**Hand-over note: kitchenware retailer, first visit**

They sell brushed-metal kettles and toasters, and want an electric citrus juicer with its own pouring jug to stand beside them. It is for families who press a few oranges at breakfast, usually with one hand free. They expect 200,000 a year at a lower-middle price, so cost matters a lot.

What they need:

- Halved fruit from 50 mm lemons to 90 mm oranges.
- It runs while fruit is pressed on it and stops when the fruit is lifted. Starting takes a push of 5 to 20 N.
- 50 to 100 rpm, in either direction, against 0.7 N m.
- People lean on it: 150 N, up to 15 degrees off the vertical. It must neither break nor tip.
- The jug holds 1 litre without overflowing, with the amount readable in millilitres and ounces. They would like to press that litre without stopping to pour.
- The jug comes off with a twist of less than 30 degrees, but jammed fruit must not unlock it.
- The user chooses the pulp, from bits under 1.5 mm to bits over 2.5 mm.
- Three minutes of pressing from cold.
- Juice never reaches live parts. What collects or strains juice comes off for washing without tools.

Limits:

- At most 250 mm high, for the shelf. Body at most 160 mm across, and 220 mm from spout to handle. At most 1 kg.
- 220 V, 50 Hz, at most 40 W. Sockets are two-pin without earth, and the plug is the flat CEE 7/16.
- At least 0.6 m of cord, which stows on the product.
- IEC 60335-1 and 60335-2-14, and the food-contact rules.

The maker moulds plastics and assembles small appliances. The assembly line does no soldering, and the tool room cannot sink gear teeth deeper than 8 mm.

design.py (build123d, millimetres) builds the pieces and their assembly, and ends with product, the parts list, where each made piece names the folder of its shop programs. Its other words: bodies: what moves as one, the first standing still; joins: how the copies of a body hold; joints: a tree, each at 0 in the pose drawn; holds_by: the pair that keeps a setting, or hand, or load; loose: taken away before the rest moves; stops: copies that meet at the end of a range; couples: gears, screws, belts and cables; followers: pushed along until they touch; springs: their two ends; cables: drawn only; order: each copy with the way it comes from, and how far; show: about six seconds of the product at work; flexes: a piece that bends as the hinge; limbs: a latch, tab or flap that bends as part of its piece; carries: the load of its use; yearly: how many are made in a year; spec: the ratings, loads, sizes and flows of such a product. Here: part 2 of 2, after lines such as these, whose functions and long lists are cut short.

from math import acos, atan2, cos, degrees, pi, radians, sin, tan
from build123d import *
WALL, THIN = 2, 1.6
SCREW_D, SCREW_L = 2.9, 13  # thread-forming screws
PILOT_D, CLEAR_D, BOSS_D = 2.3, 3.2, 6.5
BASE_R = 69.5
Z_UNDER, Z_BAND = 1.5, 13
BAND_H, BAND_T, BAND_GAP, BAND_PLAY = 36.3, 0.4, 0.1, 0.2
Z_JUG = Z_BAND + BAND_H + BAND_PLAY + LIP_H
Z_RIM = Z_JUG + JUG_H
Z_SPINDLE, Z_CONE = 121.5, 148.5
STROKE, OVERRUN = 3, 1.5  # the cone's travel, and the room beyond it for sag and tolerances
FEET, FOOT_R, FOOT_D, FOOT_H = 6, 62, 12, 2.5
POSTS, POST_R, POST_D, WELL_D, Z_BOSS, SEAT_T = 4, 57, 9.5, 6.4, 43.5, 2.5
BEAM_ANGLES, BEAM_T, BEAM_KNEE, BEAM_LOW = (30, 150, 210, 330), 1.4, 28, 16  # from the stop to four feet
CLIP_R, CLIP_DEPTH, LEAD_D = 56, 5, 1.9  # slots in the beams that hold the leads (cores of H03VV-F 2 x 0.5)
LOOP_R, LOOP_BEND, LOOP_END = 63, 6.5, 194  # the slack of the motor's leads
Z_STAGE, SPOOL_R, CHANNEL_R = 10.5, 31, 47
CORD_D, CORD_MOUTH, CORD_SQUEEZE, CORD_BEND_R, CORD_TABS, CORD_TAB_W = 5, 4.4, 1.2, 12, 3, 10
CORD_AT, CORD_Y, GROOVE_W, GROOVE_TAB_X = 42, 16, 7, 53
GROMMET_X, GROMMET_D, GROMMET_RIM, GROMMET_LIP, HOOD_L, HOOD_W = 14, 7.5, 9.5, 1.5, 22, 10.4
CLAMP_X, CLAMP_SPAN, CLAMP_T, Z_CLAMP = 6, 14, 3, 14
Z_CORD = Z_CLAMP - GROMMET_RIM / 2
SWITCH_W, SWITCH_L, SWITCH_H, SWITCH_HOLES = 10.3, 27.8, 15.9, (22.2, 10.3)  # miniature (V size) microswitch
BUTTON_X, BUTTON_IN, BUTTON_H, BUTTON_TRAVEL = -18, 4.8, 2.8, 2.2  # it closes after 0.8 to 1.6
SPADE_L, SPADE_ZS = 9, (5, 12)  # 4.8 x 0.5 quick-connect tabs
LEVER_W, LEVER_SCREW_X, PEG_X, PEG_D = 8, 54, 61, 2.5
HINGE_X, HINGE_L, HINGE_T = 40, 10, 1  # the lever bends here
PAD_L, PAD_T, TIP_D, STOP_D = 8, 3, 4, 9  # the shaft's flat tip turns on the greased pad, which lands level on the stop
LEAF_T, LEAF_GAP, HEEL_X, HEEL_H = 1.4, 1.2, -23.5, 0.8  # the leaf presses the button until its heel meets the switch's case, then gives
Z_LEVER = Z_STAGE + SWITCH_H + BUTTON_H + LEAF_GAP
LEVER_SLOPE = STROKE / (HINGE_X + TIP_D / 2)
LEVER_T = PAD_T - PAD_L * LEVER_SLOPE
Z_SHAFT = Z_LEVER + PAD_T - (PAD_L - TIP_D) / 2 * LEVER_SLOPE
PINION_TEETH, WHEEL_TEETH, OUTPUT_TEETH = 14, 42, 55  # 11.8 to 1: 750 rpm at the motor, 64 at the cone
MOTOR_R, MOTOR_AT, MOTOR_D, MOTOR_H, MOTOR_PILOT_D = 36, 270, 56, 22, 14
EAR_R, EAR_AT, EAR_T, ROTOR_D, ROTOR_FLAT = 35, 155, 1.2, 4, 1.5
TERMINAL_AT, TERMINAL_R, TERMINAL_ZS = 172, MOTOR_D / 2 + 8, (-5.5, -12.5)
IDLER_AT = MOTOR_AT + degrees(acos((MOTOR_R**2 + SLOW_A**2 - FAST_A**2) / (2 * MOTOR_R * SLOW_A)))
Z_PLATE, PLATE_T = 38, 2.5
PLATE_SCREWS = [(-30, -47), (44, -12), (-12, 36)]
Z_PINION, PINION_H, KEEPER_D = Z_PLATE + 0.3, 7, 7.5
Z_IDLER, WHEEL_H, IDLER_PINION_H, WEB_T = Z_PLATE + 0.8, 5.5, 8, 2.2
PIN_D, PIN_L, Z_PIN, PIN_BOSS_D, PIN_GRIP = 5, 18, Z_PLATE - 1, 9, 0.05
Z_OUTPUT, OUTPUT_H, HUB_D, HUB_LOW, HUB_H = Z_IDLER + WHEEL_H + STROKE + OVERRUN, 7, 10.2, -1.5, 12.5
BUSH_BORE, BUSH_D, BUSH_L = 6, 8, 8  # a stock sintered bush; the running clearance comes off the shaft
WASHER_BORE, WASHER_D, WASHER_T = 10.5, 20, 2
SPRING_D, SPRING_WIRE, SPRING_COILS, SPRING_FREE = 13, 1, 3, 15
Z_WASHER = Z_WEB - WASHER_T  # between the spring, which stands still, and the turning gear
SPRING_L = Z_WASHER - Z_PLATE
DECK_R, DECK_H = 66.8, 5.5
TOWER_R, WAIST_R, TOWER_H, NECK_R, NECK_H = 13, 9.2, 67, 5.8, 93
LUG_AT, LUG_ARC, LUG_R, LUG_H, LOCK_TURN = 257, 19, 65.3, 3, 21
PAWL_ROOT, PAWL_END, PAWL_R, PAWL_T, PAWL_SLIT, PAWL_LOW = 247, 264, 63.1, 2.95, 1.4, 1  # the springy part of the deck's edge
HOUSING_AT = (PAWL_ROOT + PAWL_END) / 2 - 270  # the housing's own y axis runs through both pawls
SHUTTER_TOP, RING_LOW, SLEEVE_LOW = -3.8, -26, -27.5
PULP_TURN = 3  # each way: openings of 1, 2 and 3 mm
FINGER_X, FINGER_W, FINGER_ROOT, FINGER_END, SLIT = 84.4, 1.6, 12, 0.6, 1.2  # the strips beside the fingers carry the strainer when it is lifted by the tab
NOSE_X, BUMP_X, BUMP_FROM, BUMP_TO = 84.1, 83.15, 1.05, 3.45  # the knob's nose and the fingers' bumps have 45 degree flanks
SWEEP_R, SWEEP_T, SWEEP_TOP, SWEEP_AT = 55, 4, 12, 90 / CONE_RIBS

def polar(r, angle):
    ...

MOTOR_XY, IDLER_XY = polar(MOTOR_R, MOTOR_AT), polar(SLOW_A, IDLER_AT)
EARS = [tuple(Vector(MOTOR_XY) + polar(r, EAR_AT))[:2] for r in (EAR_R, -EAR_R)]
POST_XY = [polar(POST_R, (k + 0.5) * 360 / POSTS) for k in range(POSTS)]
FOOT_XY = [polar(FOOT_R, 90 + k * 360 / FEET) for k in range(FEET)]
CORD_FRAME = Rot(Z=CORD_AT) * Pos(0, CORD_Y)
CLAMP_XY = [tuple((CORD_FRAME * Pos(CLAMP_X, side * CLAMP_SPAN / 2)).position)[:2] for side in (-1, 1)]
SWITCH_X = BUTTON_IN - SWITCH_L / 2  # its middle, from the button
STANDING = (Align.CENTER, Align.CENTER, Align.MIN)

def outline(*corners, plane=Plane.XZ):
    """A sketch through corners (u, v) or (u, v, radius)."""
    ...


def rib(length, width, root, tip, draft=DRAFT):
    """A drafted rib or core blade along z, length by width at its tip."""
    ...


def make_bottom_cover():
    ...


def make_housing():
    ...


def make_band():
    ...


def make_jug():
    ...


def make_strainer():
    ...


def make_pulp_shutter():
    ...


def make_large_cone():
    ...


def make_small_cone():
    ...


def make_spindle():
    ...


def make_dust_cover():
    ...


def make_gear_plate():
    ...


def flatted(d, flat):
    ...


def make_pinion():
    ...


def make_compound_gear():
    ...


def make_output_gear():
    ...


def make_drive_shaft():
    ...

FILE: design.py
def make_switch_lever():
    pad, end, near, far = PAD_L / 2, PEG_X + 3, HINGE_X - HINGE_L / 2, HINGE_X + HINGE_L / 2
    under = [(HEEL_X - 1, -HEEL_H), (HEEL_X + 1, -HEEL_H), (HEEL_X + 1.5, 0), (-pad, 0), (pad, LEVER_T - PAD_T), (pad + 2, 0), (end, 0)]
    over = [(end, LEVER_T), (far + 0.5, LEVER_T), (far, HINGE_T, 0.8), (near, HINGE_T, 0.8), (near - 0.5, LEVER_T), (pad, LEVER_T), (-pad, PAD_T),
            (-pad - 0.5, LEAF_T, 0.8), (HEEL_X - 1, LEAF_T)]
    with BuildPart() as lever:
        extrude(outline(*under, *over), LEVER_W / 2, both=True)
        for x, d in ((LEVER_SCREW_X, CLEAR_D), (PEG_X, PEG_D + 0.2)):
            with Locations((x, 0)):
                Hole(d / 2)
    return lever.part


def make_cord_clamp():
    with BuildPart() as clamp:
        with BuildSketch():
            SlotCenterToCenter(CLAMP_SPAN, BOSS_D + 1, rotation=90)
            with Locations((0, -HOOD_W / 2 - 0.5)):  # a lid that shuts the grommet in its notch
                Rectangle(GROMMET_X - CLAMP_X + 3, HOOD_W + 1, align=Align.MIN)
            with GridLocations(0, CLAMP_SPAN, 1, 2):
                Circle(CLEAR_D / 2, mode=Mode.SUBTRACT)
        extrude(amount=CLAMP_T)
        add(rib(1.2, CLAMP_SPAN - BOSS_D - 1.5, 0, Z_CORD + CORD_D / 2 - CORD_SQUEEZE - Z_CLAMP, 8))
    return clamp.part


def tube(outer, bore, length):
    with BuildPart() as ring:
        with BuildSketch():
            Circle(outer / 2)
            Circle(bore / 2, mode=Mode.SUBTRACT)
        extrude(amount=length)
    return ring.part


def make_shaft_bush():  # bought
    return tube(BUSH_D, BUSH_BORE, BUSH_L)


def make_wear_washer():  # bought
    return tube(WASHER_D, WASHER_BORE, WASHER_T)


def make_return_spring():
    return tube(SPRING_D, SPRING_D - 2 * SPRING_WIRE, SPRING_L)


def make_motor():  # bought
    with BuildPart() as motor:
        revolve(outline((0, -MOTOR_H), (MOTOR_D / 2, -MOTOR_H, 2), (MOTOR_D / 2, 0), (MOTOR_PILOT_D / 2, 0), (MOTOR_PILOT_D / 2, 2),
                        (ROTOR_D / 2 + 0.05, 2), (ROTOR_D / 2 + 0.05, -10), (0, -10)), Axis.Z)
        with BuildSketch():
            SlotCenterToCenter(2 * EAR_R, 9, rotation=EAR_AT)
            Circle(MOTOR_PILOT_D, mode=Mode.SUBTRACT)
            with PolarLocations(EAR_R, 2, EAR_AT):
                Circle(CLEAR_D / 2, mode=Mode.SUBTRACT)
        extrude(amount=-EAR_T)
        for z in TERMINAL_ZS:
            with Locations((*polar(MOTOR_D / 2, TERMINAL_AT), z)):
                Box(2 * TERMINAL_R - MOTOR_D, 0.8, 4.8, rotation=(0, 0, TERMINAL_AT))
    return motor.part


def make_motor_shaft():  # bought
    with BuildPart() as shaft:
        with BuildSketch():
            Circle(ROTOR_D / 2)
        extrude(amount=Z_PLATE - PLATE_T - 10 - Z_PINION)
        extrude(flatted(ROTOR_D, ROTOR_FLAT), PINION_H, dir=(0, 0, 1))
    return shaft.part


def make_switch():  # bought
    with BuildPart() as switch:
        with BuildSketch(Plane.XZ):
            with Locations((SWITCH_X, SWITCH_H / 2)):
                RectangleRounded(SWITCH_L, SWITCH_H, 1.5)
                with Locations(*[(side * SWITCH_HOLES[0] / 2, -side * SWITCH_HOLES[1] / 2) for side in (-1, 1)]):
                    Circle(1.55, mode=Mode.SUBTRACT)
        extrude(amount=SWITCH_W / 2, both=True)
        with Locations((0, 0, SWITCH_H)):
            Box(3, 4.2, 12, mode=Mode.SUBTRACT)
        with Locations(*[(BUTTON_IN - SWITCH_L - SPADE_L / 2, 0, z) for z in SPADE_ZS]):
            Box(SPADE_L, 4.8, 0.5)
    return switch.part


def make_switch_button():  # bought
    with BuildPart() as button:
        extrude(outline((-1.4, -3.5), (1.4, -3.5), (1.4, BUTTON_H, 1.3), (-1.4, BUTTON_H, 1.3)), 2, both=True)
    return button.part


def make_grommet():  # bought
    bore, neck, rim, back = CORD_D / 2, GROMMET_D / 2, GROMMET_RIM / 2, -WALL - GROMMET_LIP
    with BuildPart() as grommet:
        revolve(outline((bore, GROMMET_LIP), (rim, GROMMET_LIP, 0.8), (rim, 0), (neck, 0), (neck, -WALL), (rim, -WALL), (rim, back, 0.8), (bore, back)), Axis.Z)
    return grommet.part


def make_plug():  # bought
    with BuildPart() as plug:  # CEE 7/16: 35.3 x 13.7, pins 4 x 19, 19 apart
        with BuildSketch(Plane.XZ):
            Polygon((-17.65, 0), (-11, -6.85), (11, -6.85), (17.65, 0), (11, 6.85), (-11, 6.85))
        extrude(amount=24)
        with Locations((0, -30, 0)):
            Cone(6, 4, 12, rotation=(90, 0, 0))
        with Locations((-9.5, 9.5, 0), (9.5, 9.5, 0)):
            Cylinder(2, 19, rotation=(90, 0, 0))
    return plug.part

def make_screw():  # bought
    with BuildPart() as screw:
        revolve(outline((0, -SCREW_L), (0.3, -SCREW_L), (SCREW_D / 2, 2.3 - SCREW_L), (SCREW_D / 2, 0), (2.75, 0), (2.75, 1.4), (1.8, 2.4), (0, 2.4)), Axis.Z)
    return screw.part


def make_gear_pin():  # bought
    with BuildPart() as pin:
        Cylinder(PIN_D / 2, PIN_L, align=STANDING)
        chamfer(pin.edges().filter_by(GeomType.CIRCLE), 0.5)
    return pin.part


def make_foot():  # bought
    with BuildPart() as foot:
        revolve(outline((0, 0), (FOOT_D / 2, 0), (FOOT_D / 2 - 0.95, -FOOT_H), (0, -FOOT_H)), Axis.Z)
    return foot.part


def meshed(line, turn, count, other):
    """How far a gear is turned to mesh with one of count teeth, from which it lies in the direction line."""
    return line + 180 + (180 + (line - turn) * count) / other


IDLER_TURN = meshed(IDLER_AT, 0, OUTPUT_TEETH, PINION_TEETH)
PINION_TURN = meshed(degrees(atan2(MOTOR_XY[1] - IDLER_XY[1], MOTOR_XY[0] - IDLER_XY[0])), IDLER_TURN, WHEEL_TEETH, PINION_TEETH)
PLUG_XYZ = (20, 190, 6.85)  # on the table behind the base

if __name__ == "__main__":
    screw, foot, upward = make_screw(), make_foot(), Rot(X=180)
    assembly = Compound(children=[
        Location((0, 0, 0)) * make_bottom_cover(),  # Bottom cover-1
        Location((0, 0, Z_JUG), HOUSING_AT) * make_housing(),  # Housing-1
        Location((0, 0, Z_BAND + BAND_PLAY)) * make_band(),  # Band-1
        Location((0, 0, Z_JUG)) * make_jug(),  # Jug-1
        Location((0, 0, Z_RIM)) * make_strainer(),  # Strainer-1
        Location((0, 0, Z_RIM)) * make_pulp_shutter(),  # Pulp shutter-1
        Location((0, 0, Z_RIM + WALL)) * make_dust_cover(),  # Dust cover-1
        Location((0, 0, Z_CONE)) * make_large_cone(),  # Large cone-1
        Location((0, 0, Z_CONE), SWEEP_AT) * make_small_cone(),  # Small cone-1
        Location((0, 0, Z_SPINDLE), SWEEP_AT) * make_spindle(),  # Spindle-1
        Location((0, 0, Z_SHAFT)) * make_drive_shaft(),  # Drive shaft-1
        Location((0, 0, Z_JUG + NECK_H - BUSH_L)) * make_shaft_bush(),  # Shaft bush-1
        Location((0, 0, Z_OUTPUT)) * make_output_gear(),  # Output gear-1
        Location((*IDLER_XY, Z_IDLER), IDLER_TURN) * make_compound_gear(),  # Compound gear-1
        Location((*MOTOR_XY, Z_PINION), PINION_TURN) * make_pinion(),  # Pinion-1
        Location((0, 0, Z_PLATE)) * make_gear_plate(),  # Gear plate-1
        Location((*IDLER_XY, Z_PIN)) * make_gear_pin(),  # Gear pin-1
        Location((0, 0, Z_WASHER)) * make_wear_washer(),  # Wear washer-1
        Location((0, 0, Z_PLATE)) * make_return_spring(),  # Return spring-1
        Location((*MOTOR_XY, Z_PLATE - PLATE_T)) * make_motor(),  # Motor-1
        Location((*MOTOR_XY, Z_PINION), PINION_TURN) * make_motor_shaft(),  # Motor shaft-1
        Location((BUTTON_X, 0, Z_STAGE)) * make_switch(),  # Switch-1
        Location((BUTTON_X, 0, Z_STAGE + SWITCH_H)) * make_switch_button(),  # Switch button-1
        Location((0, 0, Z_LEVER)) * make_switch_lever(),  # Switch lever-1
        CORD_FRAME * Location((CLAMP_X, 0, Z_CLAMP)) * make_cord_clamp(),  # Cord clamp-1
        CORD_FRAME * Location((GROMMET_X, 0, Z_CORD), (0, 90, 0)) * make_grommet(),  # Grommet-1
        Location(PLUG_XYZ) * make_plug(),  # Plug-1
        Location((LEVER_SCREW_X, 0, Z_LEVER + LEVER_T)) * screw,  # Lever screw-1
        *[Location((*xy, Z_CLAMP + CLAMP_T)) * screw for xy in CLAMP_XY],  # Clamp screw
        *[Location((*xy, Z_PLATE - PLATE_T - EAR_T)) * upward * screw for xy in EARS],  # Motor screw
        *[Location((*xy, Z_BOSS - SEAT_T)) * upward * screw for xy in PLATE_SCREWS],  # Plate screw
        *[Location((*xy, Z_BOSS - SEAT_T)) * upward * screw for xy in POST_XY],  # Base screw
        *[Location((*xy, FOOT_H)) * foot for xy in FOOT_XY],  # Foot
    ])

UP, DOWN = [0, 0, 1], [0, 0, -1]
SCREWS = {"Lever screw": 1, "Clamp screw": len(CLAMP_XY), "Motor screw": len(EARS), "Plate screw": len(PLATE_SCREWS), "Base screw": POSTS}
MOTOR = "class II synchronous motor 220 V 50 Hz, 0.1 N m at 750 rpm, 30 W input, with 80 C thermal cut-out and thermal fuse"
SWITCH = "microswitch 250 V 5 A, normally open"


def made(name, material, finish):
    return {name: {"folder": name.lower().replace(" ", "_"), "material": material, "finish": finish}}


def copies(name, count=None):
    return [f"{name}-{k + 1}" for k in range(count or SCREWS[name])]


def put(names, way, travel, **more):
    return {"put": [names] if isinstance(names, str) else names, "from": way, "travel": travel, **more}


def limb(name, of, corner, opposite, root, axis, swing):
    box = [list(map(end, corner, opposite)) for end in (min, max)]
    return {"name": name, "of": of, "box": box, "at": list(root), "axis": axis, "range": [0, swing]}


def wire(d, finish, *stations):
    return {"d": d, "finish": finish, "through": [["base", list(at), list(way)] for at, way in stations]}


def on_cord(x, z):
    return (CORD_FRAME * Pos(x, 0, z)).position, (*polar(-1, CORD_AT), 0)


def around(r, angle, z, way=1):
    return (*polar(r, angle), z), (*polar(way, angle + 90), 0)


def in_clip(angle, layer):
    return around(CLIP_R, angle, BEAM_LOW - CLIP_DEPTH + (layer + 0.6) * LEAD_D)


def to_motor(angle, layer, tab):
    """From the last slot to a tab, by a loop along the wall: it lets the lead be pushed on with the cover off."""
    z, middle = tab[2], LOOP_R - LOOP_BEND
    (start, way), back, apex = in_clip(angle, layer), around(LOOP_R, angle, z, -1), LOOP_END - degrees(LOOP_BEND / middle)
    climb = Vector(back[0]) - start
    rising = Vector(start) + (climb + Vector(way) * climb.length) / 2, climb.normalized()
    turning = (*polar(middle, apex), z), (*polar(-1, apex), 0)
    return (start, way), rising, back, around(LOOP_R, LOOP_END, z, -1), turning, around(middle - LOOP_BEND, LOOP_END, z), (tab, TO_MOTOR)


FINGERS, PAWLS = {"back finger": 1, "front finger": -1}, {"back pawl": 1, "front pawl": -1}
PAWL_X = polar(PAWL_R, (PAWL_END - PAWL_ROOT) / 2)[1]
LEVER_SWING, Z_GROOVE = degrees(LEVER_SLOPE), Z_UNDER + THIN + CORD_D / 2 + 0.2
CORD_END, OVER_STAGE = on_cord(CLAMP_X - 3, Z_CORD), ((*polar(SPOOL_R - 2, 138), Z_STAGE + 3), (*polar(1, 140), 0))
COMMON, NORMALLY_OPEN = [(BUTTON_X + BUTTON_IN - SWITCH_L - SPADE_L, 0, Z_STAGE + z) for z in SPADE_ZS]
COIL_NEUTRAL, COIL_LIVE = [tuple(Vector(MOTOR_XY) + (*polar(TERMINAL_R, TERMINAL_AT), Z_PLATE - PLATE_T + z)) for z in TERMINAL_ZS]
TO_MOTOR = (*polar(-1, TERMINAL_AT), 0)

product = {
    "name": "Electric citrus juicer",
    "yearly": 200000,
    "pieces": {
        **made("Bottom cover", "ABS V0", "black plastic"),
        **made("Housing", "ABS V0", "black plastic"),
        **made("Band", "stainless steel 430", "stainless steel"),
        **made("Jug", "SAN", "clear"),
        **made("Dust cover", "SAN", "clear"),
        **made("Strainer", "PP", "black plastic"),
        **made("Pulp shutter", "PP", "black plastic"),
        **made("Large cone", "PP", "black plastic"),
        **made("Small cone", "PP", "black plastic"),
        **made("Spindle", "acetal (POM)", "black plastic"),
        **made("Drive shaft", "stainless steel 304", "stainless steel"),
        **made("Output gear", "acetal (POM)", "white plastic"),
        **made("Compound gear", "PA6", "white plastic"),
        **made("Pinion", "acetal (POM)", "white plastic"),
        **made("Gear plate", "PA6-GF30 V0", "grey plastic"),
        **made("Cord clamp", "PA6 V0", "white plastic"),
        **made("Return spring", "stainless steel 304", "stainless steel"),
        **made("Switch lever", "acetal (POM)", "white plastic"),
        "Motor": {"bought": MOTOR, "material": "steel", "finish": "zinc steel", "grams": 240},
        "Motor shaft": {"bought": MOTOR, "material": "steel", "finish": "steel", "grams": 2},
        "Switch": {"bought": SWITCH, "material": "PBT", "finish": "black plastic", "grams": 6},
        "Switch button": {"bought": SWITCH, "material": "PBT", "finish": "red plastic", "grams": 0.2},
        "Plug": {"bought": "class II mains plug CEE 7/16 250 V 2.5 A on a two-core cord H03VV-F 2 x 0.5", "material": "PVC", "finish": "black plastic", "grams": 20},
        "Grommet": {"bought": "cable grommet 5 x 7.5", "material": "rubber", "finish": "black rubber", "grams": 0.3},
        "Shaft bush": {"bought": f"oil-filled sintered bronze bush {BUSH_BORE} x {BUSH_D} x {BUSH_L}", "material": "sintered bronze", "finish": "bronze", "grams": 1.2},
        "Gear pin": {"bought": f"ISO2338 {PIN_D}x{PIN_L}"},
        "Wear washer": {"bought": "ISO7089 M10"},
        "Foot": {"bought": f"FOOT {FOOT_D}x{FOOT_H}"},
        **{name: {"bought": f"TAPPING {SCREW_D}x{SCREW_L}"} for name in SCREWS},
    },
    "bodies": {
        "base": ["Housing-1"],
        "rotor": ["Motor shaft-1", "Pinion-1"],
        "idler": ["Compound gear-1"],
        "reamer": ["Drive shaft-1", "Output gear-1", "Wear washer-1", "Spindle-1", "Small cone-1", "Large cone-1"],
        "lever": ["Switch lever-1"],
        "button": ["Switch button-1"],
        "jug": ["Jug-1", "Strainer-1"],
        "shutter": ["Pulp shutter-1"],
        "cover": ["Dust cover-1"],
    },
    "joins": [
        ["Pinion-1", "Motor shaft-1", "press"],  # the flat drives it, and the housing's keeper holds it on
        ["Output gear-1", "Drive shaft-1", "press"], ["Spindle-1", "Drive shaft-1", "press"],  # on knurls
        ["Small cone-1", "Spindle-1", "rests"], ["Strainer-1", "Jug-1", "rests"],  # keyed by the hexagon and by the handle; both lift off for washing
        ["Large cone-1", "Small cone-1", "snap"],  # it pulls off by hand, for lemons
        ["Pulp shutter-1", "Strainer-1", "snap"], ["Switch-1", "Bottom cover-1", "snap"],
        ["Jug-1", "Housing-1", "snap"],  # a bayonet with a click
        ["Band-1", "Housing-1", "glue"],  # against buzzing; the key takes the hand's torque, and two shoulders trap it
        ["Shaft bush-1", "Housing-1", "press"], ["Gear pin-1", "Gear plate-1", "press"],
        *[[name, "Bottom cover-1", "glue"] for name in copies("Foot", FEET)],
    ],
    "joints": [
        {"name": "motor", "type": "hinge", "on": "base", "moves": "rotor", "at": [*MOTOR_XY, Z_PLATE], "axis": UP},
        {"name": "idler", "type": "hinge", "on": "base", "moves": "idler", "at": [*IDLER_XY, Z_IDLER + WHEEL_H], "axis": UP},
        {"name": "cone", "type": "turn-slide", "on": "base", "moves": "reamer", "at": [0, 0, Z_OUTPUT], "axis": UP, "range": [-STROKE, 0]},
        {"name": "lever", "type": "hinge", "on": "base", "moves": "lever", "at": [HINGE_X, 0, Z_LEVER + HINGE_T / 2], "axis": [0, -1, 0], "range": [0, LEVER_SWING], "flexes": "Switch lever-1"},
        {"name": "button", "type": "slide", "on": "base", "moves": "button", "at": [BUTTON_X, 0, Z_STAGE + SWITCH_H], "axis": DOWN, "range": [0, BUTTON_TRAVEL]},
        # A hand twists the jug home, where both pawls stop and hold it; unlocked, and with the cones off, it also lifts away
        {"name": "jug lock", "type": "hinge", "on": "base", "moves": "jug", "at": [0, 0, Z_JUG], "axis": UP, "range": [0, LOCK_TURN], "holds_by": ["front pawl", "Jug-1"]},
        {"name": "pulp", "type": "hinge", "on": "jug", "moves": "shutter", "at": [0, 0, Z_RIM + RING_LOW], "axis": UP, "range": [-PULP_TURN, PULP_TURN], "holds_by": ["back finger", "Pulp shutter-1"]},  # and by the front finger
        {"name": "cover", "type": "slide", "on": "jug", "moves": "cover", "at": [0, 0, Z_RIM + WALL], "axis": UP, "range": [0, 70], "loose": True},
    ],
    "limbs": [
        *[limb(name, "Strainer-1", (BUMP_X - 0.1, side * (FINGER_END - 0.1), -0.1), (FINGER_X + FINGER_W + 0.1, side * FINGER_ROOT, WALL + 0.1),
               (FINGER_X + FINGER_W / 2, side * FINGER_ROOT, Z_RIM + WALL / 2), [0, 0, side], 4.9) for name, side in FINGERS.items()],
        *[limb(name, "Housing-1", (side * (PAWL_X - 0.1), side * (PAWL_R - PAWL_SLIT + 0.2), PAWL_LOW / 2), (-side * (PAWL_X + 0.6), side * BASE_R, DECK_H + 0.1),
               (*polar(-side * (PAWL_R + PAWL_T / 2), PAWL_ROOT + 0.3), Z_JUG + (PAWL_LOW + DECK_H) / 2), UP, 2.6) for name, side in PAWLS.items()],
        limb("switch leaf", "Switch lever-1", (HEEL_X - 2, -LEVER_W, -2 * HEEL_H), (-PAD_L / 2 - 1, LEVER_W, PAD_T), (-PAD_L / 2 - 1, 0, Z_LEVER + LEAF_T / 2), [0, 1, 0], 4.6),
    ],
    "stops": [
        {"joint": "cone.slide", "at": 0, "between": ["Output gear-1", "Housing-1"]},
        {"joint": "lever", "at": LEVER_SWING, "between": ["Switch lever-1", "Bottom cover-1"]},
        {"joint": "jug lock", "at": 0, "between": ["Jug-1", "front pawl"]},
        *[{"joint": "pulp", "at": end, "between": ["Pulp shutter-1", "Strainer-1"]} for end in (-PULP_TURN, PULP_TURN)],
    ],
    "couples": [
        {"follows": "idler", "drive": "motor", "ratio": -PINION_TEETH / WHEEL_TEETH, "between": ["Compound gear-1", "Pinion-1"]},
        {"follows": "cone.turn", "drive": "idler", "ratio": -PINION_TEETH / OUTPUT_TEETH, "between": ["Output gear-1", "Compound gear-1"]},
    ],
    "followers": [
        {"joint": "lever", "between": ["Switch lever-1", "Drive shaft-1"], "toward": -1},
        {"joint": "switch leaf", "between": ["switch leaf", "Switch-1"], "toward": -1},
        {"joint": "button", "between": ["Switch button-1", "switch leaf"], "toward": -1},
        *[{"joint": name, "between": [name, "Pulp shutter-1"], "toward": -1} for name in FINGERS],
        *[{"joint": name, "between": [name, "Jug-1"], "toward": -1} for name in PAWLS],
    ],
    "springs": [{"copy": "Return spring-1", "from": ["base", [0, 0, Z_PLATE]], "to": ["reamer", [0, 0, Z_WASHER]]}],
    "cables": [  # the cord is 0.75 m long, and each lead ends in a sleeved push-on receptacle
        wire(CORD_D, "black rubber", (Vector(PLUG_XYZ) - (0, 36, 0), (0, -1, 0)), on_cord(BASE_R + 20, CORD_D / 2), on_cord(BASE_R - 5, Z_GROOVE),
             on_cord(GROMMET_X + HOOD_L + 2, Z_GROOVE), on_cord(GROMMET_X + WALL, Z_CORD), CORD_END),
        wire(LEAD_D, "brown plastic", CORD_END, OVER_STAGE, in_clip(150, 0), ((COMMON[0] - 8, 6, COMMON[2]), (0, -1, 0)), (COMMON, (1, 0, 0))),
        wire(LEAD_D, "brown plastic", (NORMALLY_OPEN, (-1, 0, 0)), ((COMMON[0] - 8, -8, NORMALLY_OPEN[2] - 3), (0, -1, -0.3)), *to_motor(210, 1, COIL_LIVE)),
        wire(LEAD_D, "blue plastic", CORD_END, OVER_STAGE, in_clip(150, 1), in_clip(180, 0), *to_motor(210, 0, COIL_NEUTRAL)),
    ],
    "order": [
        {"put": ["Housing-1"]},
        put("Shaft bush-1", UP, 15),
        {"group": "shaft", "steps": [{"put": ["Drive shaft-1"]}, put("Output gear-1", DOWN, 35)]},
        put("@shaft", DOWN, 169),
        put("Spindle-1", UP, 60),
        put("Wear washer-1", DOWN, 40), put("Return spring-1", DOWN, 40),  # on the gear's hub, with the housing upside down
        {"group": "drive", "steps": [
            {"put": ["Motor-1", "Motor shaft-1"]}, put("Pinion-1", UP, 10), put("Gear plate-1", UP, 15), put(copies("Motor screw"), DOWN, 30),
            put("Gear pin-1", UP, 10), put("Compound gear-1", UP, 25)]},
        put("@drive", DOWN, 50),
        put(copies("Plate screw"), DOWN, 40),
        put("Band-1", DOWN, 45),
        {"group": "bottom", "steps": [
            {"put": ["Bottom cover-1"]}, put(["Switch-1", "Switch button-1"], UP, 30), put("Switch lever-1", UP, 15), put("Lever screw-1", UP, 20),
            put("Grommet-1", UP, 30), put("Cord clamp-1", UP, 20), put(copies("Clamp screw"), UP, 25)]},
        put("@bottom", DOWN, 45),
        put(copies("Base screw"), DOWN, 55),
        put(copies("Foot", FEET), DOWN, 10),
        put("Plug-1", [0, 1, 0], 20),  # it is moulded on the cord, which goes in before the clamp
        put("Jug-1", UP, 134, turn={"at": [0, 0, Z_JUG], "axis": UP, "angle": LOCK_TURN}),
        {"group": "filter", "steps": [{"put": ["Strainer-1"]}, put("Pulp shutter-1", DOWN, 40)]},
        put("@filter", UP, 50),
        {"group": "cones", "steps": [{"put": ["Small cone-1"]}, put("Large cone-1", UP, 60)]},
        put("@cones", UP, 40),
        put("Dust cover-1", UP, 65),
    ],
    "show": [
        {"move": {"cover": 70}, "seconds": 0.8},
        {"move": {"pulp": PULP_TURN}, "seconds": 0.5},
        {"move": {"cone.slide": -STROKE}, "seconds": 0.3},
        {"move": {"motor": 6480}, "seconds": 1.6, "steady": True},
        {"move": {"motor": 0}, "seconds": 1.6, "steady": True},
        {"move": {"cone.slide": 0, "pulp": 0}, "seconds": 0.4},
        {"move": {"cover": 0}, "seconds": 0.8},
    ],
    "carries": [{"on": ["Large cone-1"], "newtons": 150}],
    "spec": {"size": [196, None, 230], "volts": 220, "watts": 30, "grams": 940,
             "work": [{"drive": "motor", "by": "motor", "out": "cone.turn", "newtons": 700, "rated": 100}],
             "loads": [{"on": "Large cone-1", "newtons": 155, "way": [0.13, 0.225, -0.966], "at": [0, 0, 199]}]},  # a hard press, 15 degrees askew between two feet
}
